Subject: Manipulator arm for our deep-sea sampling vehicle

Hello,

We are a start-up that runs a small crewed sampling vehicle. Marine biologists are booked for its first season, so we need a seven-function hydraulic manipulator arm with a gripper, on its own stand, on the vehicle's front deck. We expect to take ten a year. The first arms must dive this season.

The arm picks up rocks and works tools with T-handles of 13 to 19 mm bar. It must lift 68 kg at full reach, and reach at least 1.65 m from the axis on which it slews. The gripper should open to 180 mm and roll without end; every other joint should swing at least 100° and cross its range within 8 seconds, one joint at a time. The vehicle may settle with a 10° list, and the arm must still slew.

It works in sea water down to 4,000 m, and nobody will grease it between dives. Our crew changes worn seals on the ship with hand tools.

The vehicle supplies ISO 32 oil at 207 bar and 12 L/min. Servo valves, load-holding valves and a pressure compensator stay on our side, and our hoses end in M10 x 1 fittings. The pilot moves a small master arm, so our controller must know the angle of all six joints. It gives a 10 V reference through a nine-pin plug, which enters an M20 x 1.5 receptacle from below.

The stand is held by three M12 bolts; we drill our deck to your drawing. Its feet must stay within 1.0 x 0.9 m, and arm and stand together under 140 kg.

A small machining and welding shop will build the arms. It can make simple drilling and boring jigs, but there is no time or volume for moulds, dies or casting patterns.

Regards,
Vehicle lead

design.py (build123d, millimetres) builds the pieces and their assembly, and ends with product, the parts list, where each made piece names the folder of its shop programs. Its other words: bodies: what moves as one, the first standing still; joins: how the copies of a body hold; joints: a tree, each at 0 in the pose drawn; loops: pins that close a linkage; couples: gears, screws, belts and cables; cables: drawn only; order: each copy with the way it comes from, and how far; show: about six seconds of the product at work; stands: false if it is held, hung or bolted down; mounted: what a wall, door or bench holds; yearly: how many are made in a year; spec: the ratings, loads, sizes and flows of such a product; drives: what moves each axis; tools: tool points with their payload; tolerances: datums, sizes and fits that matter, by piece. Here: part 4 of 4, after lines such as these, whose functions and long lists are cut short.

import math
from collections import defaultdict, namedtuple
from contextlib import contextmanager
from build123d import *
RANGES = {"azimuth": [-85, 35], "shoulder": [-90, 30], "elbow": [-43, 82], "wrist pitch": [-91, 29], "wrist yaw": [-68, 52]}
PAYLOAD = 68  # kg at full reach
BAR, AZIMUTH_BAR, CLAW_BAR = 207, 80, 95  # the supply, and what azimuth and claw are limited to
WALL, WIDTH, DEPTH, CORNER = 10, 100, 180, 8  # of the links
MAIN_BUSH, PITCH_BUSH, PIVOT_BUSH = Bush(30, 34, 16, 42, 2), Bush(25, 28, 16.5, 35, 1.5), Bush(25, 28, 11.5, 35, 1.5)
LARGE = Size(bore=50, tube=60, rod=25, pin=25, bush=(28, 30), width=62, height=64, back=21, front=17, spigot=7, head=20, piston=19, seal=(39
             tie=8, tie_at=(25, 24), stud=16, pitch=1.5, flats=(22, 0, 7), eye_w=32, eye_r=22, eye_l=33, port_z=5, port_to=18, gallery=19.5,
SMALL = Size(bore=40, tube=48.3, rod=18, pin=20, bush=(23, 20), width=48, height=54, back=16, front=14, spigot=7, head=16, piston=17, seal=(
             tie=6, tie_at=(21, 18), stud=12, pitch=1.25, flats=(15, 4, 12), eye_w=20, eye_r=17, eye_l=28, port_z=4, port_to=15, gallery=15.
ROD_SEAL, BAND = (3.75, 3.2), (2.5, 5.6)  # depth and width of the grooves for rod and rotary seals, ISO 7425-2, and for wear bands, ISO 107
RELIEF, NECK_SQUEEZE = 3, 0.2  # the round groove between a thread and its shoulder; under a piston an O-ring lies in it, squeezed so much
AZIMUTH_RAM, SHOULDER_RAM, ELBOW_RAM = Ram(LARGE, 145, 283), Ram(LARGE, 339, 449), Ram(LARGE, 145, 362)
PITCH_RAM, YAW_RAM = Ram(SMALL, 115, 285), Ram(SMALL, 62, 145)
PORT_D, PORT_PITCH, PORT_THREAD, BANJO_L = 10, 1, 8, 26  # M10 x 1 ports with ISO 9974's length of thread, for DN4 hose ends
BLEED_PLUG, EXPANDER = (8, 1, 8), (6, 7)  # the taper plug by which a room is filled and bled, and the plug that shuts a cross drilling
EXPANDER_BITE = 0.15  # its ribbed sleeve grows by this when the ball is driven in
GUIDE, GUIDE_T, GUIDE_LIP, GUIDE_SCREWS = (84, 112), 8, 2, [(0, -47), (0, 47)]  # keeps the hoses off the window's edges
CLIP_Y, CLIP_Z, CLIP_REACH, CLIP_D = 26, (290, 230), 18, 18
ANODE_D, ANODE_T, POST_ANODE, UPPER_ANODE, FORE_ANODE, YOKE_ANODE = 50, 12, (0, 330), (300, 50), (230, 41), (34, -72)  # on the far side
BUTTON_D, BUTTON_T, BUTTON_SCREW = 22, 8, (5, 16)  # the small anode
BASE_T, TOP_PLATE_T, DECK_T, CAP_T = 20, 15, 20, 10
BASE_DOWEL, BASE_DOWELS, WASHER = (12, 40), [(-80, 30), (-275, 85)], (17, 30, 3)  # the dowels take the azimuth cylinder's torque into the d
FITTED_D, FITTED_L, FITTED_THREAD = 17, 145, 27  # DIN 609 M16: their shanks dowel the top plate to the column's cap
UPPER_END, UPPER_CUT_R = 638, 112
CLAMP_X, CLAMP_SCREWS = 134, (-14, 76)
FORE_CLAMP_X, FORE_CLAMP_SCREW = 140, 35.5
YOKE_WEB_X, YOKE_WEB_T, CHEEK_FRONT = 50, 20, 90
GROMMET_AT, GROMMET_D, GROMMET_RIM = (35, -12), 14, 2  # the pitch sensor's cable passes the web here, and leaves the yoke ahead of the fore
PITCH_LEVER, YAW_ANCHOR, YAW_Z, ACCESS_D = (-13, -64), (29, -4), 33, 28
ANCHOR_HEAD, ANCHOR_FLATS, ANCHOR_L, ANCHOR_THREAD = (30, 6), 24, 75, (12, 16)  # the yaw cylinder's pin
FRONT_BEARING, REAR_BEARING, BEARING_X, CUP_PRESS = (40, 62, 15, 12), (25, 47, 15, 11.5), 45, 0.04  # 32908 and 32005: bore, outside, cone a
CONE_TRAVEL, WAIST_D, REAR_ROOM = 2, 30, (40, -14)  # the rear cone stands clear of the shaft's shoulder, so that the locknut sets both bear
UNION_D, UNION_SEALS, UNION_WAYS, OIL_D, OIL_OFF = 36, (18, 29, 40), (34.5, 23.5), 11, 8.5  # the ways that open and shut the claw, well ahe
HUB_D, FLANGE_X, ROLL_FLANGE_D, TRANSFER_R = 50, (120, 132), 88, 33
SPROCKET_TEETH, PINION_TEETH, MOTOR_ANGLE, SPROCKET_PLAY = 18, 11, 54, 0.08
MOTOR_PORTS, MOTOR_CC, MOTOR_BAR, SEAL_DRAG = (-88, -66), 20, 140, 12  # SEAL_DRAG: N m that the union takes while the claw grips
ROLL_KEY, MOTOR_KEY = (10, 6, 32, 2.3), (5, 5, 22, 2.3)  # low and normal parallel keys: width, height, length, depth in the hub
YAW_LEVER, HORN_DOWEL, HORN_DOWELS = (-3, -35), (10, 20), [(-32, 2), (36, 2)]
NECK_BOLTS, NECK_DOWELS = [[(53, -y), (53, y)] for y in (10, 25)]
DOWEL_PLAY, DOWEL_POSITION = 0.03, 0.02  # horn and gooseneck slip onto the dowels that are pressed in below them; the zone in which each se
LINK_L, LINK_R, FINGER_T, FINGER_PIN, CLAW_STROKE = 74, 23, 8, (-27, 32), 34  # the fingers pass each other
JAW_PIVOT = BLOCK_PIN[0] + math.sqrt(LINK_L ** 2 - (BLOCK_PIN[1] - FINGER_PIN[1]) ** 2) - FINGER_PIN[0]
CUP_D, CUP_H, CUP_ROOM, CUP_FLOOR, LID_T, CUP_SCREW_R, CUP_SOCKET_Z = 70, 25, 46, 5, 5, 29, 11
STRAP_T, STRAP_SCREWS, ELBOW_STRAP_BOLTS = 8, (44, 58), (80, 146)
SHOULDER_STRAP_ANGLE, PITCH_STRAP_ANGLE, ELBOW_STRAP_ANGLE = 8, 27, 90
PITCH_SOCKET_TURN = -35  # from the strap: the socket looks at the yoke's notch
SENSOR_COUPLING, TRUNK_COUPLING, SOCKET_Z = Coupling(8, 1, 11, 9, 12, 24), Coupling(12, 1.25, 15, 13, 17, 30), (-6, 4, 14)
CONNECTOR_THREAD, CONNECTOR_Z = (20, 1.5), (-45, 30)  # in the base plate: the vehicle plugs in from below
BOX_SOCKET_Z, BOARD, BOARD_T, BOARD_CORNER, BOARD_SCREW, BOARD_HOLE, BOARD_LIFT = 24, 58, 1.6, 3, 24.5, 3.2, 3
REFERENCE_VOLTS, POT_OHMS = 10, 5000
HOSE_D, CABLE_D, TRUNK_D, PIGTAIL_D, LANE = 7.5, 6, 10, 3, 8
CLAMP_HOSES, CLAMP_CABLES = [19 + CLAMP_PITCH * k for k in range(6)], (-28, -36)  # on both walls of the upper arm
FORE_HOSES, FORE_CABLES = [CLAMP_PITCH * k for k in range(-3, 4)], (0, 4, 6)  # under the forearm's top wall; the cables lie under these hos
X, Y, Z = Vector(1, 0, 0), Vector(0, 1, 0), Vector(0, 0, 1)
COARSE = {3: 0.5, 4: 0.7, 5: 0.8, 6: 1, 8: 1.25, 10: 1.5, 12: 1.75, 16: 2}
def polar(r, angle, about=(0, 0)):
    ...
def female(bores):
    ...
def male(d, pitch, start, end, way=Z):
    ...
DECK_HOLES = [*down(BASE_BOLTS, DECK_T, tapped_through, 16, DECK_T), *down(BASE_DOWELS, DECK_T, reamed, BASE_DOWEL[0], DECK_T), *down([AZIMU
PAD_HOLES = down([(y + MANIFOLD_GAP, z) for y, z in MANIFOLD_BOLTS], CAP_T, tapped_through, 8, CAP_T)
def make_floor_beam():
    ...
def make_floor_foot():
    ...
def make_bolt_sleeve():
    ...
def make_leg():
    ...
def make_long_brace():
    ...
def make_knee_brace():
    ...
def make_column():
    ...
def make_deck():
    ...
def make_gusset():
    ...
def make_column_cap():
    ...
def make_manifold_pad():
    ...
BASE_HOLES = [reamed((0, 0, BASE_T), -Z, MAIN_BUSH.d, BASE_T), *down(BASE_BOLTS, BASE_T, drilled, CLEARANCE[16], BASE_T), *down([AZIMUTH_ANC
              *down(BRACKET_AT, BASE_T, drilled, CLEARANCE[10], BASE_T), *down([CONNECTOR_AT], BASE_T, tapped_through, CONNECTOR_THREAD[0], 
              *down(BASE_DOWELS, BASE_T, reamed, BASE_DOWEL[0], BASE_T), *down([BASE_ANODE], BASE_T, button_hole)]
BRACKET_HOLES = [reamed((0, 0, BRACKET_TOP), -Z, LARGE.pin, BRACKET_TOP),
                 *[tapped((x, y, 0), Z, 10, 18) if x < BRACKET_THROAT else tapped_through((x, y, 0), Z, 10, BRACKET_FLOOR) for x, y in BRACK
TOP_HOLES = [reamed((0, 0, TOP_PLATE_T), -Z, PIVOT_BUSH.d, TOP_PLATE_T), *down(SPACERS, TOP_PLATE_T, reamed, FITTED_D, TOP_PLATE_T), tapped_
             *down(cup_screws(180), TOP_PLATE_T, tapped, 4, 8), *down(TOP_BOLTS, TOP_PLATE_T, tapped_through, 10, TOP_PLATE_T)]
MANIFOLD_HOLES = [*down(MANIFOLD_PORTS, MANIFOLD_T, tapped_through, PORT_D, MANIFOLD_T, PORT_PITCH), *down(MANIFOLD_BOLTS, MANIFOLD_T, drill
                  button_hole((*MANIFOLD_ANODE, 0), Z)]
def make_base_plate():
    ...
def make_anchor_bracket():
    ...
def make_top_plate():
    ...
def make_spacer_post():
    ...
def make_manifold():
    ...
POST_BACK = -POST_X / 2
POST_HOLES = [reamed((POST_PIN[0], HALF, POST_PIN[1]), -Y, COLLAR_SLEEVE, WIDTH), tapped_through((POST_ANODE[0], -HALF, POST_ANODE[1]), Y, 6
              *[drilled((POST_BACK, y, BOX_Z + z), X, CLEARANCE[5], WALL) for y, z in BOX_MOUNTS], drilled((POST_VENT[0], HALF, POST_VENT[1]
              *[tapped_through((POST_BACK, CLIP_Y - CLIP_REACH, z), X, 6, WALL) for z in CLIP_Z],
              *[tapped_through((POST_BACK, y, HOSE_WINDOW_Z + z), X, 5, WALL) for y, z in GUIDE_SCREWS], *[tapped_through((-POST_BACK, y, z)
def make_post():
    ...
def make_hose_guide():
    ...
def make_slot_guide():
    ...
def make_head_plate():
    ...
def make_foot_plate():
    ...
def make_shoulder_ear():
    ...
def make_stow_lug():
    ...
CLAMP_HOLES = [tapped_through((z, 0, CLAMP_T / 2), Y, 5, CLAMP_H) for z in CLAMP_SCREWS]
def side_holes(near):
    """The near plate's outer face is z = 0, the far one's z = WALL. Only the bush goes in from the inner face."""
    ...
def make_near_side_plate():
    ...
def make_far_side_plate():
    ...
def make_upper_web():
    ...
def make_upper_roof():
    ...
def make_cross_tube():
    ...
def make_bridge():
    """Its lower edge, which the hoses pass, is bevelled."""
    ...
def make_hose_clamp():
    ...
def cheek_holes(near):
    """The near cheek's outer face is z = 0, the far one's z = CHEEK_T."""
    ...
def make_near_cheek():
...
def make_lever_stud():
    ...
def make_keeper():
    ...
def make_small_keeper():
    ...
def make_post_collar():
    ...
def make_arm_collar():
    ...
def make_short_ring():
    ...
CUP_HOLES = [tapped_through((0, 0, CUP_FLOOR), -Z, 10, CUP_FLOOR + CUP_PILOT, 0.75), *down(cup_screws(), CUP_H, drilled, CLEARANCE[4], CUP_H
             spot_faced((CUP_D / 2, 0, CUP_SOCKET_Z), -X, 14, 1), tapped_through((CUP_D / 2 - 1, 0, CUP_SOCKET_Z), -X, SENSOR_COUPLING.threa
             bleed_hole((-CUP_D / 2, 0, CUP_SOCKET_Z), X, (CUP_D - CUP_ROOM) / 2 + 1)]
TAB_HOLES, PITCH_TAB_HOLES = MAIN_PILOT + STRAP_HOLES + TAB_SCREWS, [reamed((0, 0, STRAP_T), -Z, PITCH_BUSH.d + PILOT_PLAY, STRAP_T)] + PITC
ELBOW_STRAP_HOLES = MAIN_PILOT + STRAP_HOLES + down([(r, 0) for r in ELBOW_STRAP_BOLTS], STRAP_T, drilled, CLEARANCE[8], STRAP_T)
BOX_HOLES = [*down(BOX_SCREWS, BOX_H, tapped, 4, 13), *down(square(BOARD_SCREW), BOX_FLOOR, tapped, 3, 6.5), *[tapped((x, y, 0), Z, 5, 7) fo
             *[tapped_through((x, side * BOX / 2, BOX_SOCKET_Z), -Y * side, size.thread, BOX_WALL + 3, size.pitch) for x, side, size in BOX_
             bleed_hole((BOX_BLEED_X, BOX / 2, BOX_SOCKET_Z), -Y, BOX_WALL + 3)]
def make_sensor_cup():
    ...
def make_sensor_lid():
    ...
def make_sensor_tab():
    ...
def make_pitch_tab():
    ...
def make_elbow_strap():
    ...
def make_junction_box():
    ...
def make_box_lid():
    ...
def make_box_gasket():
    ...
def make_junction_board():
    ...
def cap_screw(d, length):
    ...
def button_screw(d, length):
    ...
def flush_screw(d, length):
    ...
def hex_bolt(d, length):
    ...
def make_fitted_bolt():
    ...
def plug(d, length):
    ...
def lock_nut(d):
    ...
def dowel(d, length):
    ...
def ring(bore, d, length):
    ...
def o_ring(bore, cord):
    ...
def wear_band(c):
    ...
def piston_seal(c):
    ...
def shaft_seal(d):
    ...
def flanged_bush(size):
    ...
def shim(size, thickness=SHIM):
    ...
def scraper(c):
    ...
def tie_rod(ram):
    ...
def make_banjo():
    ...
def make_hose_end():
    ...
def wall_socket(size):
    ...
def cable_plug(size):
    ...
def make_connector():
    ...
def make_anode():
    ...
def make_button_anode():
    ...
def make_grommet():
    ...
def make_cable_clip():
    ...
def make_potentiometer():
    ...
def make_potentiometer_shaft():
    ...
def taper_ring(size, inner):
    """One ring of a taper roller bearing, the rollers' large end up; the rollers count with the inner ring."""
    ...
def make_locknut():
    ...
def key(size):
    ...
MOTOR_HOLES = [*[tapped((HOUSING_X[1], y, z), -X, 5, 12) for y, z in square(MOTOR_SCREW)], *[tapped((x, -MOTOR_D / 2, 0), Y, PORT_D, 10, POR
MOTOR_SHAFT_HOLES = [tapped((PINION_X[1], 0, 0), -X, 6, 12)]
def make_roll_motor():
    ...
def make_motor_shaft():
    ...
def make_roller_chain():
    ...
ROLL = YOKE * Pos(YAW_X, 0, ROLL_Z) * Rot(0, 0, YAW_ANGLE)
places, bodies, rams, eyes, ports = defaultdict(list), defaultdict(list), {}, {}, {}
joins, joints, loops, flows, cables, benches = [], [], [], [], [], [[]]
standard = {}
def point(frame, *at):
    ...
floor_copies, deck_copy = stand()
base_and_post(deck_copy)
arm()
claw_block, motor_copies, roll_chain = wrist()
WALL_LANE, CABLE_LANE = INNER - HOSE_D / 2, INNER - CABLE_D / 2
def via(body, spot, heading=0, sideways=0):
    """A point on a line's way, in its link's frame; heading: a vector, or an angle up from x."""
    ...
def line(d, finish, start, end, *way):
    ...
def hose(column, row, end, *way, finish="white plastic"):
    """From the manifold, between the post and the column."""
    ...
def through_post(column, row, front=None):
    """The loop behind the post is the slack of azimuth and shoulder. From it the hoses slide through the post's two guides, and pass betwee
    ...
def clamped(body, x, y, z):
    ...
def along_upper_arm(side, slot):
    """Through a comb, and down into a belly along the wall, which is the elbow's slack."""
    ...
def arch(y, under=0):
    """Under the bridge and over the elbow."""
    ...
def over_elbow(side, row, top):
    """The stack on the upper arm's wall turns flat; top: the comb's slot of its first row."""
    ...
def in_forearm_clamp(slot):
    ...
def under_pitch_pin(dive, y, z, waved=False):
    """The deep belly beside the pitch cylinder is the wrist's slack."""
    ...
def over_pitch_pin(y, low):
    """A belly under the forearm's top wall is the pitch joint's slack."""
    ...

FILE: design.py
def hoses():
    inner = LANE - WALL_LANE
    tails = {"Claw 1": (-WALL_LANE, -32), "Drain": (inner, -38), "Motor 1": (-WALL_LANE, -24), "Claw 0": (inner, -30), "Motor 0": (-WALL_LANE, -16)}
    for row, (end, (y, z)) in enumerate(tails.items()):
        way = [*through_post(0, row), *over_elbow(-1, row, 4), *in_forearm_clamp(row), *under_pitch_pin(196 + 9 * row, y, z, waved=end == "Motor 0")]
        if end == "Drain":
            way += [via("wrist", (-116, -31, 31), -16, -0.35), via("wrist", (-91, -42, 16), -45, -0.2), via("wrist", (-68, -43, -9), -38)]
        elif "Motor" in end:
            k = int(end[-1])
            way += [via("wrist", (MOTOR_PORTS[k] - 28, -37 - 3 * k, MOTOR_AT[1] - 6 * k), 10 * k, 0.15)]
        else:
            k = int(end[-1])
            way += [via("wrist", (-104, -33, 39 + 8 * k), -15, -0.35), via("wrist", (-55, -44, 8 + 16 * k), -22)]
        hose(0, row, end, *way)
    near = [[*through_post(2, row), *over_elbow(1, row, 3)] for row in range(4)]
    hose(2, 0, "Pitch head", *near[0], via("forearm", (80, WALL_LANE, 98), -35), via("forearm", (140, 28, 68), -12, -0.3))
    hose(2, 1, "Pitch cap", *near[1][:-1], via("forearm", (-42, 27, 96), -12, -0.15), via("forearm", (0, 8, 80), -14, -0.4))
    hose(2, 2, "Yaw head", *near[2], *in_forearm_clamp(6), *over_pitch_pin(WALL_LANE, 26), via("forearm", (332, 22, 126), 8), via("yoke", (25, 33, YAW_Z + 16), -8), via("yoke", (70, 27, YAW_Z + 6), -14, -0.2))
    hose(2, 3, "Yaw cap", *near[3], *in_forearm_clamp(5), *over_pitch_pin(-inner, 34), via("forearm", (314, 12, 108), 0, -0.1), via("forearm", (360, 24, 92), -8, 0.4))
    hose(1, 1, "Shoulder head", *through_post(1, 1, (-9, 108)), *along_upper_arm(-1, 5), via("upper arm", (500, -35, 7), 14, 0.1), via("upper arm", (565, -22, 13), 2, 0.05),
         via("upper arm", (UPPER_END - 6, -18, 31), 35), via("upper arm", (660, -16, 78), 90), via("upper arm", (605, -16, 116), 172), via("upper arm", (400, -14, 156), 166), finish="black rubber")
    hose(1, 2, "Shoulder cap", *through_post(1, 2, (0, 102)), *along_upper_arm(1, 4), via("upper arm", (476, 26, -6), 42, -0.45), via("upper arm", (514, 7, 26), 26, -0.35), finish="black rubber")
    hose(1, 0, "Elbow head", *through_post(1, 0, (9, 108)), *along_upper_arm(1, 5)[:-3], via("upper arm", (241, WALL_LANE, 24), -60), via("upper arm", (272, WALL_LANE, 10)), via("upper arm", (318, 16, 15), 0, -0.8))
    hose(1, 3, "Elbow cap", *through_post(1, 3, (0, 58)), via("upper arm", (50, 0, 20), -58))
    hose(1, 4, "Azimuth cap", via("stand", (-290, 100, 120), 225, 0.3))
    hose(2, 4, "Azimuth head", via("stand", (-232, 88, 140), -90, 0.4))


def down_post(k, y):
    """Through the clips, in at the window beside the hoses, and up into a loop inside the post, which is the shoulder's slack."""
    x, clip_y = polar(5.5, 90 + 72 * (0, 1, 4, 2, 3)[k], (POST_BACK - 2 - CLIP_D / 2, CLIP_Y))
    return [*[via("post", (x, clip_y, z + end), -90) for z, end in zip(CLIP_Z, (8, -8))], via("post", (-96, y, 130), -90), via("post", (-70, y, 104)), via("post", (-44, y, 130), 90),
            via("post", (-46, y, 230), 90), via("post", (-26, y, 250)), via("post", (-6, y, 230), -90), via("post", (-8, y, 144), -90)]


def up_upper_arm(side, slot):
    """Under the hoses, through a comb, to the bridge."""
    y, z = side * CABLE_LANE, CLAMP_CABLES[slot]
    return [via("post", (20, side * (22 - 6.5 * slot), 70), -35, -0.2 * side), via("post", (GUIDE_T - POST_BACK, side * (14 - 6.5 * slot), 58)), via("upper arm", (60, side * (20 - 6.5 * slot), z + 42), -52, side * 0.15),
            *clamped("upper arm", CLAMP_X, y, z), via("upper arm", (176 - 5 * slot, y, z - 21), -62), via("upper arm", (206, y, -70 - 6.5 * slot)), via("upper arm", (446, y, -70 - 6.5 * slot)),
            via("upper arm", (500, y - side * 5 * slot, z - 16), 52)]


def to_forearm(y, slot):
    """Over the elbow, and through the forearm's comb, under the hoses."""
    return [via("upper arm", (565, y, -12)), *arch(y, 7), via("forearm", (78, (y + FORE_HOSES[slot]) / 2, 86)), *clamped("forearm", FORE_CLAMP_X, FORE_HOSES[slot], FORE_TOP - WALL - HOSE_D - CABLE_D / 2)]


def out_of_yoke():
    """Between the forearm's walls to the grommet in the yoke's web, and from there round the near cheek's front edge, where the forearm never comes."""
    (y, z), front, bend, socket_angle = GROMMET_AT, YOKE_WEB_X + YOKE_WEB_T, 19, PITCH_STRAP_ANGLE + PITCH_SOCKET_TURN
    plug_x, plug_z = polar(front + 0.5, socket_angle)
    return [via("yoke", (14, y, z - 14), 42), via("yoke", (YOKE_WEB_X, y, z)), via("yoke", (front, y, z)), via("yoke", (front + bend, y + bend, z), Y), via("yoke", (front + bend, YOKE_HALF, z), Y),
            via("yoke", (plug_x, YOKE_HALF + STRAP_T + CUP_SOCKET_Z, plug_z), socket_angle + 180)]


def wires():
    white, black = "white plastic", "black rubber"
    line(CABLE_D, black, "box 0", "Shoulder sensor", *down_post(0, 29), via("post", (20, 29, 116), -5), via("post", (50, 27, 117)), via("post", (73, 52, 112), Vector(0, 1, -0.5)),
         via("post", (70, 70, 65), -92), via("post", (74, 69, 14), -75))
    line(CABLE_D, black, "box 1", "Elbow sensor", *down_post(1, 22.5), *up_upper_arm(1, 0), via("upper arm", (565, CABLE_LANE, -12)), via("upper arm", (UPPER_END - 2, CABLE_LANE, -21), -3),
         via("upper arm", (663, 54, -22), -8, 1.1), via("upper arm", (682, 78, -58), -92, 0.15))
    line(CABLE_D, black, "box 2", "Pitch sensor", *down_post(2, 16), *up_upper_arm(1, 1), *to_forearm(WALL_LANE - 2 * LANE, FORE_CABLES[2]),
         *under_pitch_pin(182, GROMMET_AT[0], -30)[:-2], *out_of_yoke())
    line(CABLE_D, white, "box 3", "Yaw sensor", *down_post(3, -16), *up_upper_arm(-1, 1), *to_forearm(4 * LANE - WALL_LANE, FORE_CABLES[1]),
         via("forearm", (220, 6, 100), -25, -0.1), via("forearm", (262, -15, 50), -75, -0.1), via("forearm", (296, -16, 14)), via("forearm", (335, -16, 52), 60),
         via("yoke", (5, -34, 28), -8, -0.2), via("yoke", (62, -40, 20), -5, -0.2), via("yoke", (92, -64, 17), Vector(0.4, -1, 0)), via("yoke", (112, -112, 48), 70, -0.4), via("wrist", (-62, -96, 166), 25, 0.7))
    line(CABLE_D, white, "box 4", "Roll sensor", *down_post(4, -22.5), *up_upper_arm(-1, 0), *to_forearm(-WALL_LANE, FORE_CABLES[0]),
         *under_pitch_pin(184, -WALL_LANE, -44), via("wrist", (-126, -27, 23), -5, -0.3), via("wrist", (-104, -60, 44), Vector(0.3, -1, 0.3)), via("wrist", (-96, -88, 23), -85))
    line(CABLE_D, white, "box 5", "Azimuth sensor", via("post", (-110, 22, 585), 110), via("stand", (-84, 56, 690), 80), via("stand", (-52, 82, 746), 70))
    line(TRUNK_D, white, "box 6", "connector", via("post", (-112, 9, 572), 180, 0.75), via("stand", (-142, 32, 524), -90), via("stand", (-122, 48, 458), -68), via("stand", (-97, 44, 281), -100),
         via("stand", (-200, 62, 175), 215), via("stand", (-330, 22, 60), 240))


hoses()
wires()


# ---- Ratings ----

def pull(c, bar=BAR):
    """Newtons on the rod's side of a piston, less a tenth for friction. Port reliefs hold each cylinder's push to the same."""
    return 0.9 * bar / 10 * math.pi / 4 * (c.bore ** 2 - c.rod ** 2)


def lever(name, angle):
    """The arm on which a joint's cylinder works at this angle."""
    joint = next(j for j in joints if j["name"] == name)
    axis, fixed = Vector(joint["axis"]), eyes[name][joint["on"]] - Vector(joint["at"])
    moving = (eyes[name][joint["moves"]] - Vector(joint["at"])).rotate(Axis((0, 0, 0), axis), angle)
    return abs(fixed.cross((moving - fixed).normalized()).dot(axis))


def driven(joint, newtons, speed):
    """Rated at the weaker end of its range; in the middle it gives twice that or more. Shut valves hold it."""
    torque = round(newtons * min(lever(joint, end) for end in RANGES[joint]) / 1000)
    return {"joint": joint, "by": rams[joint], "rated": torque, "peak": round(1.1 * torque), "speed": speed}


ROLL_TORQUE = round(0.8 * MOTOR_CC * MOTOR_BAR / 20 / math.pi * SPROCKET_TEETH / PINION_TEETH)

# Pins, studs, rods, their eyes and the small pistons are of strain-hardened 316 bar (ASTM A276 condition S, yield 515 MPa). Screws are A4-70, the M16 bolts and the black tie rods A4-80;
ALUMINIUM, STAINLESS, STEEL, BRONZE, ACETAL = "aluminium 6061-T6", "stainless steel 316", "mild steel S235", "phosphor bronze", "acetal (POM)"
FRAME_STEEL = "structural steel S355"  # where the stand carries a stalled arm's moment
ORANGE, WHITE, PALE, WARM, BROWN = "#b4531c paint", "#dfe5e4 paint", "#b9bfbf anodised", "#96928a anodised", "#756e62 anodised"
GREY, DARK, BLUE, BLACK, GOLD = "#747474 anodised", "#605e63 anodised", "#7e838e anodised", "#322e37 anodised", "#c79a48 anodised"
POTENTIOMETER = "conductive-plastic potentiometer 5 kOhm 1 W, endless, for oil bath, with panel seal, shaft seal and sprung blade"
ROLL_POTENTIOMETER = POTENTIOMETER + ", two wipers at 180 degrees"  # one of them is always on the track
LINED = "ISO 3547, bronze with a PTFE lining, self-lubricating, 140 MPa"


def made(name, material, finish=None, bores=(), threads=(), folder=None):
    listed = female(bores) + list(threads)
    return {name: {"folder": (folder or name).lower().replace(" ", "_"), "material": material, "finish": finish or material, **({"threads": listed} if listed else {})}}


def bought(name, what, material, finish=None, **more):
    return {name: {"bought": what, "material": material, "finish": finish or material, **more}}


pieces = {name: {"bought": norm, **({"material": STAINLESS, "finish": "blackened steel" if "ROD" in norm else STAINLESS} if "ORING" not in norm else {"material": "rubber NBR"})} for name, norm in standard.items()}

for entry in [
    made("Floor beam", STEEL, ORANGE), made("Floor foot", STEEL, ORANGE), made("Bolt sleeve", STEEL, ORANGE), made("Leg", FRAME_STEEL, ORANGE), made("Long brace", STEEL, ORANGE), made("Knee brace", STEEL, ORANGE),
    made("Deck", FRAME_STEEL, ORANGE, DECK_HOLES), made("Gusset", FRAME_STEEL, ORANGE), made("Column", FRAME_STEEL, ORANGE), made("Column cap", STEEL, ORANGE), made("Manifold pad", STEEL, ORANGE, PAD_HOLES),
    made("Base plate", ALUMINIUM, WARM, BASE_HOLES), made("Anchor bracket", ALUMINIUM, WARM, BRACKET_HOLES), made("Top plate", ALUMINIUM, WHITE, TOP_HOLES), made("Spacer post", ALUMINIUM, BLACK), made("Manifold", ALUMINIUM, PALE, MANIFOLD_HOLES),
    made("Post", ALUMINIUM, WARM, POST_HOLES), made("Head plate", ALUMINIUM, WARM), made("Foot plate", ALUMINIUM, WARM), made("Shoulder ear", ALUMINIUM, BROWN), made("Stow lug", ALUMINIUM, BROWN),
    made("Hose guide", ACETAL, "black plastic"), made("Slot guide", ACETAL, "black plastic"), made("Hose clamp", ALUMINIUM, BLACK, CLAMP_HOLES), made("Forearm clamp", ALUMINIUM, BLACK, FORE_CLAMP_HOLES),
    made("Near side plate", ALUMINIUM, BROWN, side_holes(True)), made("Far side plate", ALUMINIUM, BROWN, side_holes(False)),
    made("Upper web", ALUMINIUM, BROWN), made("Cross tube", ALUMINIUM, BROWN), made("Upper roof", ALUMINIUM, BROWN), made("Bridge", ALUMINIUM, PALE),
    made("Near cheek", ALUMINIUM, GREY, cheek_holes(True)), made("Far cheek", ALUMINIUM, GREY),
    made("Forearm", ALUMINIUM, DARK, FORE_HOLES), made("Elbow crank", ALUMINIUM, DARK, CRANK_HOLES),
    made("Yoke", ALUMINIUM, BLUE, YOKE_HOLES), made("Yoke web", ALUMINIUM, BLUE), made("Knuckle", ALUMINIUM, BLUE, KNUCKLE_HOLES),
    made("Roll housing", ALUMINIUM, BROWN, HOUSING_HOLES), made("Roll cover", ALUMINIUM, BROWN, COVER_HOLES), made("Motor plate", ALUMINIUM, BROWN),
    made("Yaw horn", ALUMINIUM, BLACK, HORN_HOLES), made("Gooseneck", ALUMINIUM, WARM, NECK_HOLES),
    made("Roll shaft", STAINLESS, None, SHAFT_HOLES, [male(REAR_BEARING[0], 1.5, LOCKNUT_X[0], LOCKNUT_X[1] + CONE_TRAVEL, X)]), made("Seal sleeve", STAINLESS), made("Sprocket", STAINLESS), made("Pinion", STAINLESS),
    made("Claw block", ALUMINIUM, GOLD, BLOCK_HOLES), made("Claw rod", STAINLESS, None, (), [male(LARGE.stud, LARGE.pitch, CLAW_ROD_X - stud_length(LARGE), CLAW_ROD_X - RELIEF, X)]),
    made("Finger", STAINLESS), made("Jaw link", STAINLESS), made("Link pin", STAINLESS, None, LINK_PIN_HOLES), made("Jaw pin", STAINLESS, None, JAW_PIN_HOLES),
    made("Upper finger spacer", STAINLESS), made("Lower finger spacer", STAINLESS),
    *[entry for label, c in (("Large", LARGE), ("Small", SMALL)) for entry in (
        made(label + " cap", ALUMINIUM, WARM, cap_holes(c)), made(label + " head", ALUMINIUM, WARM, head_holes(c)),
        made(label + " piston", ALUMINIUM if c is LARGE else STAINLESS, None, piston_holes(c)), made(label + " eye", STAINLESS, None, eye_holes(c)),
        bought(label + " wear band", f"split guide ring ISO 10766 {c.bore} x {c.bore - 2 * BAND[0]:g} x {BAND[1]}, fabric and resin", "phenolic laminate", "#3f7f8c plastic"),
        bought(label + " piston seal", "double-acting piston seal ISO 7425-1 {} x {} x {}, polyurethane with energiser, 250 bar".format(c.bore, *c.seal), "TPU", "#2f62b0 plastic"),
        bought(label + " rod seal", f"rod seal ISO 7425-2 {c.rod} x {c.rod + 2 * ROD_SEAL[0]} x {ROD_SEAL[1]}, polyurethane with energiser, 250 bar", "TPU", "#2f62b0 plastic"),
        bought(label + " scraper", f"machined rod scraper {c.rod} x {c.rod + 2 * c.groove[0]:g} x {c.groove[1]}", "rubber NBR", "black rubber"),
        bought(label + " rod bush", "plain bush {}x{}x{} {}".format(c.rod, *c.guide, LINED), BRONZE))],
    *[made(name + " barrel", ALUMINIUM, PALE) for name in ("Short", "Shoulder", "Pitch", "Yaw")],
    *[made(name + " rod", STAINLESS, None, (), rod_threads(ram)) for name, ram in (("Azimuth", AZIMUTH_RAM), ("Shoulder", SHOULDER_RAM), ("Elbow", ELBOW_RAM), ("Pitch", PITCH_RAM), ("Yaw", YAW_RAM))],
    *[made(joint.capitalize() + " pin", STAINLESS, None, pivot_holes(joint)) for joint in PIVOTS],
    *[made(name.capitalize() + " pin", STAINLESS, None, pin_holes(name)) for name in PIN_LENGTHS],
    made("Lever stud", STAINLESS, None, STUD_HOLES), made("Foot pin", STAINLESS),
    made("Azimuth pin", STAINLESS, None, AZIMUTH_PIN_HOLES), made("Upper yaw pin", STAINLESS), made("Lower yaw pin", STAINLESS, None, LOWER_YAW_PIN_HOLES),
    made("Fork pin", STAINLESS, None, FORK_PIN_HOLES), made("Yaw anchor pin", STAINLESS, None, (), [male(ANCHOR_THREAD[0], COARSE[ANCHOR_THREAD[0]], -ANCHOR_L - ANCHOR_THREAD[1], -ANCHOR_L - RELIEF)]),
    made("Keeper", BRONZE), made("Small keeper", BRONZE), made("Post collar", ALUMINIUM, WARM), made("Arm collar", ALUMINIUM, WARM),
    made("Short ring", ACETAL, "white plastic"),
    *[made(look + " cup", ALUMINIUM, finish, CUP_HOLES, folder="Sensor cup") for look, finish in (("Sensor", BLACK), ("Yaw sensor", WARM), ("Azimuth sensor", GOLD))],
    *[made(look + " lid", ALUMINIUM, finish, folder="Sensor lid") for look, finish in (("Sensor", BLACK), ("Yaw sensor", PALE), ("Azimuth sensor", GOLD))],
    made("Sensor tab", ALUMINIUM, BLACK, TAB_HOLES), made("Pitch tab", ALUMINIUM, BLACK, PITCH_TAB_HOLES), made("Elbow strap", ALUMINIUM, BLACK, ELBOW_STRAP_HOLES),
    made("Junction box", ALUMINIUM, PALE, BOX_HOLES), made("Box lid", ALUMINIUM, PALE), made("Box gasket", "rubber NBR", "black rubber"), made("Junction board", "FR4", "green plastic"),
    bought("Large washer M6", "large washer ISO 7093 M6", STAINLESS),
    *[bought(f"Bush {size}", f"plain bush {size} {LINED}", BRONZE) for size in ("25x28x30", "25x28x40", "20x23x20", "16x18x15", "16x18x8")],
    *[entry for label, size in (("Main", MAIN_BUSH), ("Pitch", PITCH_BUSH), ("Pivot", PIVOT_BUSH)) for entry in (
        bought(label + " bush", f"flanged bush {size.bore}x{size.d}x{size.length} {LINED}", BRONZE), bought(label + " shim", f"pack of shim rings DIN 988 for a bush of {size.d}", STAINLESS))],
    bought("Rotary seal", f"double-acting rotary seal ISO 7425-2 {UNION_D} x {UNION_D + 2 * ROD_SEAL[0]} x {ROD_SEAL[1]}, polyurethane with energiser, 250 bar, 0.3 m/s", "TPU", "#2f62b0 plastic"),
    bought("Banjo hose end", "banjo hose end M10x1 for DN4 hose, with its bolt and bonded seals", STAINLESS, threads=[male(PORT_D, PORT_PITCH, 0, -PORT_THREAD)]),
    bought("Straight hose end", "swivel hose end M10x1 for DN4 hose, with its bonded seal", STAINLESS, threads=[male(PORT_D, PORT_PITCH, 0, -PORT_THREAD)]),
    bought("Port plug", "hexagon socket pipe plug DIN 906 M12x1.5", STAINLESS, threads=[male(12, 1.5, 0, -8)]),
    bought("Bleed plug", "hexagon socket pipe plug DIN 906 M8x1", STAINLESS, threads=[male(*BLEED_PLUG[:2], 0, -BLEED_PLUG[2])]),
    bought("Expander plug", "expander sealing plug 6 mm, 450 bar", STAINLESS),
    *[entry for label, size, ways, d in (("Sensor", SENSOR_COUPLING, 4, CABLE_D), ("Trunk", TRUNK_COUPLING, 9, TRUNK_D)) for entry in (
        bought(label + " socket", f"subsea bulkhead socket M{size.thread}x{size.pitch}, {ways} pins, keyed, with O-ring, oil passage and pigtail, 60 V 1 A", STAINLESS,
               threads=[male(size.thread, size.pitch, 0, SOCKET_Z[0]), male(size.shell, 0.5, SOCKET_Z[2], SOCKET_Z[1] + 1)]),
        bought(label + " plug", f"subsea plug for oil-filled cable of {d} mm, {ways} pins, keyed, with locking sleeve and oil passage, 60 V 1 A", STAINLESS,
               threads=[{**male(size.shell, 0.5, SOCKET_Z[1] + 1, SOCKET_Z[2]), "male": False}]))],
    bought("Bulkhead connector", "subsea feed-through receptacle M20x1.5 on oil-filled cable, 9 pins, keyed, with oil passage, 60 V 1 A", "brass C360", "black rubber", grams=130,
           threads=[male(*CONNECTOR_THREAD, 0, -BASE_T)]),
    bought("Anode", f"zinc disc anode {ANODE_D} x {ANODE_T}", "zinc"), bought("Button anode", f"zinc button anode {BUTTON_D} x {BUTTON_T}", "zinc"),
    bought("Fitted bolt", f"hexagon fitted bolt DIN 609 M16 x {FITTED_L}, shank {FITTED_D}", STAINLESS, threads=[male(16, COARSE[16], FITTED_THREAD - FITTED_L, -FITTED_L)]),
    bought("Grommet", f"split cable grommet {CABLE_D} x {GROMMET_D}", "rubber NBR", "black rubber"),
    bought("Cable clip", f"P-clip {CLIP_D} mm", "PA6", "black plastic"),
    bought("Board spacer", "nylon spacer 3.2 x 6 x 3", "PA6", "white plastic"),
    *[entry for name, what in (("Potentiometer", POTENTIOMETER), ("Roll potentiometer", ROLL_POTENTIOMETER)) for entry in (
        bought(name, what, STAINLESS, grams=22, threads=[male(10, 0.75, CUP_FLOOR, -1)]), bought(name + " shaft", what, STAINLESS, grams=4))],
    *[bought(f"{end} bearing {part}", f"taper roller bearing {code}", "bearing steel 100Cr6") for end, code in (("Front", 32908), ("Rear", 32005)) for part in ("cup", "cone")],
    bought("Shaft seal", "radial shaft seal DIN 3760 50 x 62 x 7", "rubber NBR", "black rubber"),
    bought("Locknut", "bearing locknut KM5, self-locking", STAINLESS, threads=[{"male": False, "d": REAR_BEARING[0], "pitch": 1.5, "from": [0, 0, 0], "to": [0, 0, 7]}]),
    bought("Roll key", "low parallel key DIN 6885-3 10 x 6 x 32", STAINLESS), bought("Motor key", "parallel key ISO 773 5 x 5 x 22", STAINLESS),
    bought("Roll motor", "hydraulic gerotor motor 20 cm3, 140 bar", "cast iron", "#aab6b6 paint", grams=1750, threads=female(MOTOR_HOLES)),
    bought("Motor shaft", "hydraulic gerotor motor 20 cm3, 140 bar", STAINLESS, grams=170, threads=female(MOTOR_SHAFT_HOLES)),
    bought("Roller chain", "duplex roller chain ISO 606 08B-2, 26 links", STAINLESS, grams=440),
]:
    pieces.update(entry)


def dowel_seats(bores, spots):
    """Each pair is bored in one set-up."""
    return {"general": "ISO 2768-mK",
            "features": [{"at": list(b.at + b.way * b.depth / 2), "size": "H7", "position": DOWEL_POSITION} for b in bores if b.kind == "seat" and (b.at.X, b.at.Y) in spots]}


def copies(name, shape):
    return [place * shape for place in places[name]]


if __name__ == "__main__":
    assembly = Compound(children=[
        *copies("Floor beam", make_floor_beam()),  # Floor beam
        *copies("Floor foot", make_floor_foot()),  # Floor foot
        *copies("Bolt sleeve", make_bolt_sleeve()),  # Bolt sleeve
        *copies("Leg", make_leg()),  # Leg
        *copies("Knee brace", make_knee_brace()),  # Knee brace
        *copies("Long brace", make_long_brace()),  # Long brace
        *copies("Deck", make_deck()),  # Deck
        *copies("Gusset", make_gusset()),  # Gusset
        *copies("Column", make_column()),  # Column
        *copies("Column cap", make_column_cap()),  # Column cap
        *copies("Manifold pad", make_manifold_pad()),  # Manifold pad
        *copies("Base plate", make_base_plate()),  # Base plate
        *copies("Anchor bracket", make_anchor_bracket()),  # Anchor bracket
        *copies("Anchor pin", make_anchor_pin()),  # Anchor pin
        *copies("Post", make_post()),  # Post
        *copies("Foot plate", make_foot_plate()),  # Foot plate
        *copies("Head plate", make_head_plate()),  # Head plate
        *copies("Shoulder ear", make_shoulder_ear()),  # Shoulder ear
        *copies("Stow lug", make_stow_lug()),  # Stow lug
        *copies("Foot pin", make_foot_pin()),  # Foot pin
        *copies("Azimuth pin", make_azimuth_pin()),  # Azimuth pin
        *copies("Lever stud", make_lever_stud()),  # Lever stud
        *copies("Junction box", make_junction_box()),  # Junction box
        *copies("Junction board", make_junction_board()),  # Junction board
        *copies("Box gasket", make_box_gasket()),  # Box gasket
        *copies("Box lid", make_box_lid()),  # Box lid
        *copies("Hose guide", make_hose_guide()),  # Hose guide
        *copies("Slot guide", make_slot_guide()),  # Slot guide
        *copies("Spacer post", make_spacer_post()),  # Spacer post
        *copies("Top plate", make_top_plate()),  # Top plate
        *copies("Azimuth sensor cup", make_sensor_cup()),  # Azimuth sensor cup
        *copies("Azimuth sensor lid", make_sensor_lid()),  # Azimuth sensor lid
        *copies("Large cap", make_large_cap()),  # Large cap
        *copies("Short barrel", make_short_barrel()),  # Short barrel
        *copies("Azimuth rod", make_azimuth_rod()),  # Azimuth rod
        *copies("Large piston", make_large_piston()),  # Large piston
        *copies("Large head", make_large_head()),  # Large head
        *copies("Large eye", make_large_eye()),  # Large eye
        *copies("Keeper", make_keeper()),  # Keeper
        *copies("Manifold", make_manifold()),  # Manifold
        *copies("Upper web", make_upper_web()),  # Upper web
        *copies("Near side plate", make_near_side_plate()),  # Near side plate
        *copies("Far side plate", make_far_side_plate()),  # Far side plate
        *copies("Cross tube", make_cross_tube()),  # Cross tube
        *copies("Upper roof", make_upper_roof()),  # Upper roof
        *copies("Bridge", make_bridge()),  # Bridge
        *copies("Hose clamp", make_hose_clamp()),  # Hose clamp
        *copies("Elbow rod", make_elbow_rod()),  # Elbow rod
        *copies("Short ring", make_short_ring()),  # Short ring
        *copies("Collar pin", make_collar_pin()),  # Collar pin
        *copies("Arm collar", make_arm_collar()),  # Arm collar
        *copies("Shoulder pin", make_shoulder_pin()),  # Shoulder pin
        *copies("Sensor tab", make_sensor_tab()),  # Sensor tab
        *copies("Sensor cup", make_sensor_cup()),  # Sensor cup
        *copies("Sensor lid", make_sensor_lid()),  # Sensor lid
        *copies("Forearm", make_forearm()),  # Forearm
        *copies("Elbow crank", make_elbow_crank()),  # Elbow crank
        *copies("Forearm clamp", make_forearm_clamp()),  # Forearm clamp
        *copies("Small cap", make_small_cap()),  # Small cap
        *copies("Pitch barrel", make_pitch_barrel()),  # Pitch barrel
        *copies("Pitch rod", make_pitch_rod()),  # Pitch rod
        *copies("Small piston", make_small_piston()),  # Small piston
        *copies("Small head", make_small_head()),  # Small head
        *copies("Small eye", make_small_eye()),  # Small eye
        *copies("Forearm pin", make_forearm_pin()),  # Forearm pin
        *copies("Crank pin", make_crank_pin()),  # Crank pin
        *copies("Near cheek", make_near_cheek()),  # Near cheek
        *copies("Far cheek", make_far_cheek()),  # Far cheek
        *copies("Elbow pin", make_elbow_pin()),  # Elbow pin
        *copies("Elbow strap", make_elbow_strap()),  # Elbow strap
        *copies("Shoulder barrel", make_shoulder_barrel()),  # Shoulder barrel
        *copies("Shoulder rod", make_shoulder_rod()),  # Shoulder rod
        *copies("Knuckle pin", make_knuckle_pin()),  # Knuckle pin
        *copies("Post collar", make_post_collar()),  # Post collar
        *copies("Yoke", make_yoke()),  # Yoke
        *copies("Yoke web", make_yoke_web()),  # Yoke web
        *copies("Knuckle", make_knuckle()),  # Knuckle
        *copies("Pitch pin", make_pitch_pin()),  # Pitch pin
        *copies("Pitch tab", make_pitch_tab()),  # Pitch tab
        *copies("Lever pin", make_lever_pin()),  # Lever pin
        *copies("Small keeper", make_small_keeper()),  # Small keeper
        *copies("Roll housing", make_roll_housing()),  # Roll housing
        *copies("Motor plate", make_motor_plate()),  # Motor plate
        *copies("Pinion", make_pinion()),  # Pinion
        *copies("Roll shaft", make_roll_shaft()),  # Roll shaft
        *copies("Sprocket", make_sprocket()),  # Sprocket
        *copies("Seal sleeve", make_seal_sleeve()),  # Seal sleeve
        *copies("Roll cover", make_roll_cover()),  # Roll cover
        *copies("Yaw horn", make_yaw_horn()),  # Yaw horn
        *copies("Yaw barrel", make_yaw_barrel()),  # Yaw barrel
        *copies("Yaw rod", make_yaw_rod()),  # Yaw rod
        *copies("Fork pin", make_fork_pin()),  # Fork pin
        *copies("Claw block", make_claw_block()),  # Claw block
        *copies("Claw rod", make_claw_rod()),  # Claw rod
        *copies("Finger", make_finger()),  # Finger
        *copies("Upper finger spacer", make_upper_finger_spacer()),  # Upper finger spacer
        *copies("Lower finger spacer", make_lower_finger_spacer()),  # Lower finger spacer
        *copies("Jaw pin", make_jaw_pin()),  # Jaw pin
        *copies("Link pin", make_link_pin()),  # Link pin
        *copies("Jaw link", make_jaw_link()),  # Jaw link
        *copies("Lower yaw pin", make_lower_yaw_pin()),  # Lower yaw pin
        *copies("Yaw anchor pin", make_yaw_anchor_pin()),  # Yaw anchor pin
        *copies("Upper yaw pin", make_upper_yaw_pin()),  # Upper yaw pin
        *copies("Gooseneck", make_gooseneck()),  # Gooseneck
        *copies("Yaw sensor cup", make_sensor_cup()),  # Yaw sensor cup
        *copies("Yaw sensor lid", make_sensor_lid()),  # Yaw sensor lid
        *copies("Bulkhead connector", make_connector()),  # Bulkhead connector
        *copies("Anode", make_anode()),  # Anode
        *copies("Button anode", make_button_anode()),  # Button anode
        *copies("Grommet", make_grommet()),  # Grommet
        *copies("Board spacer", ring(3.2, 6, BOARD_LIFT)),  # Board spacer
        *copies("Sensor socket", wall_socket(SENSOR_COUPLING)),  # Sensor socket
        *copies("Sensor plug", cable_plug(SENSOR_COUPLING)),  # Sensor plug
        *copies("Trunk socket", wall_socket(TRUNK_COUPLING)),  # Trunk socket
        *copies("Trunk plug", cable_plug(TRUNK_COUPLING)),  # Trunk plug
        *copies("Bleed plug", plug(BLEED_PLUG[0], BLEED_PLUG[2])),  # Bleed plug
        *copies("Expander plug", dowel(EXPANDER[0] + EXPANDER_BITE, EXPANDER[1] - 0.5)),  # Expander plug
        *copies("Cable clip", make_cable_clip()),  # Cable clip
        *copies("Potentiometer", make_potentiometer()),  # Potentiometer
        *copies("Potentiometer shaft", make_potentiometer_shaft()),  # Potentiometer shaft
        *copies("Roll potentiometer", make_potentiometer()),  # Roll potentiometer
        *copies("Roll potentiometer shaft", make_potentiometer_shaft()),  # Roll potentiometer shaft
        *copies("Main bush", flanged_bush(MAIN_BUSH)),  # Main bush
        *copies("Main shim", shim(MAIN_BUSH)),  # Main shim
        *copies("Pitch bush", flanged_bush(PITCH_BUSH)),  # Pitch bush
        *copies("Pitch shim", shim(PITCH_BUSH, PITCH_SHIM)),  # Pitch shim
        *copies("Pivot bush", flanged_bush(PIVOT_BUSH)),  # Pivot bush
        *copies("Pivot shim", shim(PIVOT_BUSH)),  # Pivot shim
        *copies("Bush 25x28x30", ring(25, 28, 30)),  # Bush 25x28x30
        *copies("Bush 25x28x40", ring(25, 28, 40)),  # Bush 25x28x40
        *copies("Large piston seal", piston_seal(LARGE)),  # Large piston seal
        *copies("Large rod seal", shaft_seal(LARGE.rod)),  # Large rod seal
        *copies("Large wear band", wear_band(LARGE)),  # Large wear band
        *copies("Large rod bush", ring(LARGE.rod, *LARGE.guide)),  # Large rod bush
        *copies("Large scraper", scraper(LARGE)),  # Large scraper
        *copies("Banjo hose end", make_banjo()),  # Banjo hose end
        *copies("Straight hose end", make_hose_end()),  # Straight hose end
        *copies("Bush 20x23x20", ring(20, 23, 20)),  # Bush 20x23x20
        *copies("Small piston seal", piston_seal(SMALL)),  # Small piston seal
        *copies("Small rod seal", shaft_seal(SMALL.rod)),  # Small rod seal
        *copies("Small wear band", wear_band(SMALL)),  # Small wear band
        *copies("Small rod bush", ring(SMALL.rod, *SMALL.guide)),  # Small rod bush
        *copies("Small scraper", scraper(SMALL)),  # Small scraper
        *copies("Front bearing cup", taper_ring(FRONT_BEARING, False)),  # Front bearing cup
        *copies("Front bearing cone", taper_ring(FRONT_BEARING, True)),  # Front bearing cone
        *copies("Rear bearing cup", taper_ring(REAR_BEARING, False)),  # Rear bearing cup
        *copies("Rear bearing cone", taper_ring(REAR_BEARING, True)),  # Rear bearing cone
        *copies("Shaft seal", ring(HUB_D - 0.4, FRONT_BEARING[1], 7)),  # Shaft seal
        *copies("Rotary seal", shaft_seal(UNION_D)),  # Rotary seal
        *copies("Roll motor", make_roll_motor()),  # Roll motor
        *copies("Motor shaft", make_motor_shaft()),  # Motor shaft
        *copies("Motor key", key(MOTOR_KEY)),  # Motor key
        *copies("Large washer M6", ring(6.4, 18, 1.6)),  # Large washer M6
        *copies("Roll key", key(ROLL_KEY)),  # Roll key

        *copies("Port plug", plug(12, 8)),  # Port plug
        *copies("Locknut", make_locknut()),  # Locknut
        *copies("Roller chain", make_roller_chain()),  # Roller chain
        *copies("Bush 16x18x15", ring(16, 18, 15)),  # Bush 16x18x15
        *copies("Bush 16x18x8", ring(16, 18, 8)),  # Bush 16x18x8
        *copies("Button screw M10x20", button_screw(10, 20)),  # Button screw M10x20
        *copies("Button screw M10x40", button_screw(10, 40)),  # Button screw M10x40
        *copies("Button screw M5x16", button_screw(5, 16)),  # Button screw M5x16
        *copies("Button screw M6x12", button_screw(6, 12)),  # Button screw M6x12
        *copies("Button screw M8x12", button_screw(8, 12)),  # Button screw M8x12
        *copies("Button screw M8x16", button_screw(8, 16)),  # Button screw M8x16
        *copies("Cap screw M10x12", cap_screw(10, 12)),  # Cap screw M10x12
        *copies("Cap screw M10x35", cap_screw(10, 35)),  # Cap screw M10x35
        *copies("Cap screw M10x55", cap_screw(10, 55)),  # Cap screw M10x55
        *copies("Cap screw M3x10", cap_screw(3, 10)),  # Cap screw M3x10
        *copies("Cap screw M4x20", cap_screw(4, 20)),  # Cap screw M4x20
        *copies("Cap screw M5x16", cap_screw(5, 16)),  # Cap screw M5x16
        *copies("Cap screw M5x35", cap_screw(5, 35)),  # Cap screw M5x35
        *copies("Cap screw M5x45", cap_screw(5, 45)),  # Cap screw M5x45
        *copies("Cap screw M6x12", cap_screw(6, 12)),  # Cap screw M6x12
        *copies("Cap screw M6x16", cap_screw(6, 16)),  # Cap screw M6x16
        *copies("Cap screw M6x35", cap_screw(6, 35)),  # Cap screw M6x35
        *copies("Cap screw M6x45", cap_screw(6, 45)),  # Cap screw M6x45
        *copies("Cap screw M6x60", cap_screw(6, 60)),  # Cap screw M6x60
        *copies("Cap screw M6x80", cap_screw(6, 80)),  # Cap screw M6x80
        *copies("Cap screw M8x35", cap_screw(8, 35)),  # Cap screw M8x35
        *copies("Cap screw M8x55", cap_screw(8, 55)),  # Cap screw M8x55
        *copies("Cap screw M8x90", cap_screw(8, 90)),  # Cap screw M8x90
        *copies("Dowel 10x20", dowel(10, 20)),  # Dowel 10x20
        *copies("Dowel 12x30", dowel(12, 30)),  # Dowel 12x30
        *copies("Dowel 12x40", dowel(12, 40)),  # Dowel 12x40
        *copies("Dowel 20x20", dowel(20, 20)),  # Dowel 20x20
        *copies("Dowel 5x16", dowel(5, 16)),  # Dowel 5x16
        *copies("Flush screw M4x35", flush_screw(4, 35)),  # Flush screw M4x35
        *copies("Flush screw M5x16", flush_screw(5, 16)),  # Flush screw M5x16
        *copies("Flush screw M5x20", flush_screw(5, 20)),  # Flush screw M5x20
        *copies("Flush screw M6x20", flush_screw(6, 20)),  # Flush screw M6x20
        *copies("Flush screw M6x25", flush_screw(6, 25)),  # Flush screw M6x25
        *copies("Flush screw M8x20", flush_screw(8, 20)),  # Flush screw M8x20
        *copies("Hex bolt M10x20", hex_bolt(10, 20)),  # Hex bolt M10x20
        *copies("Fitted bolt", make_fitted_bolt()),  # Fitted bolt
        *copies("Hex bolt M16x40", hex_bolt(16, 40)),  # Hex bolt M16x40
        *copies("Lock nut M16", lock_nut(16)),  # Lock nut M16
        *copies("Lock nut M6", lock_nut(6)),  # Lock nut M6
        *copies("Lock nut M8", lock_nut(8)),  # Lock nut M8
        *copies("O-ring 10x1.2", o_ring(10, 1.2)),  # O-ring 10x1.2
        *copies("O-ring 13.5x1.5", o_ring(13.5, 1.5)),  # O-ring 13.5x1.5
        *copies("O-ring 36x2.5", o_ring(36, 2.5)),  # O-ring 36x2.5
        *copies("O-ring 37x2", o_ring(37, 2)),  # O-ring 37x2
        *copies("O-ring 38x2", o_ring(38, 2)),  # O-ring 38x2
        *copies("O-ring 42x2.5", o_ring(42, 2.5)),  # O-ring 42x2.5
        *copies("O-ring 43x2.5", o_ring(43, 2.5)),  # O-ring 43x2.5
        *copies("O-ring 46x2.5", o_ring(46, 2.5)),  # O-ring 46x2.5
        *copies("O-ring 7x1.5", o_ring(7, 1.5)),  # O-ring 7x1.5
        *copies("Set screw M6x8", plug(6, 8)),  # Set screw M6x8
        *copies("Tie rod M6x129", tie_rod(YAW_RAM)),  # Tie rod M6x129
        *copies("Tie rod M6x182", tie_rod(PITCH_RAM)),  # Tie rod M6x182
        *copies("Tie rod M8x224", tie_rod(ELBOW_RAM)),  # Tie rod M8x224
        *copies("Tie rod M8x418", tie_rod(SHOULDER_RAM)),  # Tie rod M8x418
        *copies("Washer M16", ring(*WASHER)),  # Washer M16
    ])

# Oil: 207 bar, 12 L/min from the vehicle's valve pack, one servo valve with pilot-operated checks and port reliefs to each function; two DN4 hoses to each
# cylinder, to the claw's rotary union and to the roll motor, whose own check valves drain its case. The master unit's stop button drops the supply valve.
# The vehicle's compensator keeps oil 0.5 bar over the sea: in the roll housing through the drain hose, in the junction box and the sensor cups through their cables,
# which are tubes with loose wires inside. Each of these rooms is filled on deck until oil leaves its bleed plug, so that no air is left to be squeezed.
# Electrics: one rail, the controller's 10 V reference, 12 mA, through the connector under the base plate and the nine-core trunk to J1 of the junction board, fused there.
# J2 to J7 feed the potentiometers of shoulder, elbow, pitch, yaw, roll and azimuth, each by a cable with a plug at both ends, and return their wipers to J1;
# roll has two wipers and four cores, the others three.
product = {
    "name": "Seven-function subsea hydraulic manipulator",
    "yearly": 10,
    "pieces": pieces,
    "bodies": dict(bodies),
    "joins": joins,  # pressed bushes are also bedded in retaining compound, which seals their seats from the sea, and threads without a lock nut are locked and sealed with it
    "joints": sorted(joints, key=lambda joint: [*RANGES, "wrist roll", "claw", joint["name"]].index(joint["name"])),
    "tolerances": {"Roll housing": dowel_seats(HOUSING_HOLES, HORN_DOWELS), "Yaw horn": dowel_seats(HORN_HOLES, HORN_DOWELS + NECK_DOWELS), "Gooseneck": dowel_seats(NECK_HOLES, NECK_DOWELS)},
    "loops": loops,
    "couples": [roll_chain],
    "drives": [
        driven("azimuth", pull(LARGE, AZIMUTH_BAR), 25),
        driven("shoulder", pull(LARGE), 20),
        driven("elbow", pull(LARGE), 25),
        driven("wrist pitch", pull(SMALL), 45),
        driven("wrist yaw", pull(SMALL), 45),
        {"joint": "wrist roll", "by": motor_copies, "rated": ROLL_TORQUE - SEAL_DRAG, "peak": ROLL_TORQUE, "speed": 390},
        {"joint": "claw", "by": rams["claw"], "rated": round(pull(LARGE, CLAW_BAR), -2), "peak": round(1.1 * pull(LARGE, CLAW_BAR), -2), "speed": 20},
    ],
    "tools": [{"on": claw_block, "at": list(point(ROLL, JAW_PIVOT + 90, 0, 0)), "payload_kg": PAYLOAD}],
    "cables": cables,
    "order": benches[0],
    "show": [
        {"move": {"shoulder": -30, "elbow": 55, "wrist pitch": -55, "azimuth": 25, "wrist yaw": 25}, "seconds": 1.6},
        {"move": {"wrist roll": 90, "wrist yaw": -8, "wrist pitch": -75}, "seconds": 0.9},
        {"move": {"claw": CLAW_STROKE}, "seconds": 0.6},
        {"move": {"shoulder": 20, "elbow": -10, "wrist pitch": -10, "azimuth": -45, "wrist yaw": -45, "wrist roll": 360}, "seconds": 1.9},
        {"move": {"claw": 0}, "seconds": 0.5},
        {"move": {"shoulder": 0, "elbow": 0, "wrist pitch": 0, "azimuth": 0, "wrist yaw": 0}, "seconds": 1.2},
    ],
    "stands": False,
    "mounted": floor_copies,  # by three M12 bolts of the site's, which are left out
    "spec": {
        "grams": 126000,  # an estimate of 79 kg for the arm with its base, and 47 kg of steel in the stand
        "volts": REFERENCE_VOLTS,
        "loads": [
            {"on": claw_block, "newtons": round(9.81 * PAYLOAD), "way": [0, 0, -1]},
            *[{"in": name, "bar": 1} for name in ("Junction box-1", "Box lid-1")],  # the compensator's spring, over the sea's pressure
        ],
        "flows": flows,
    },
}
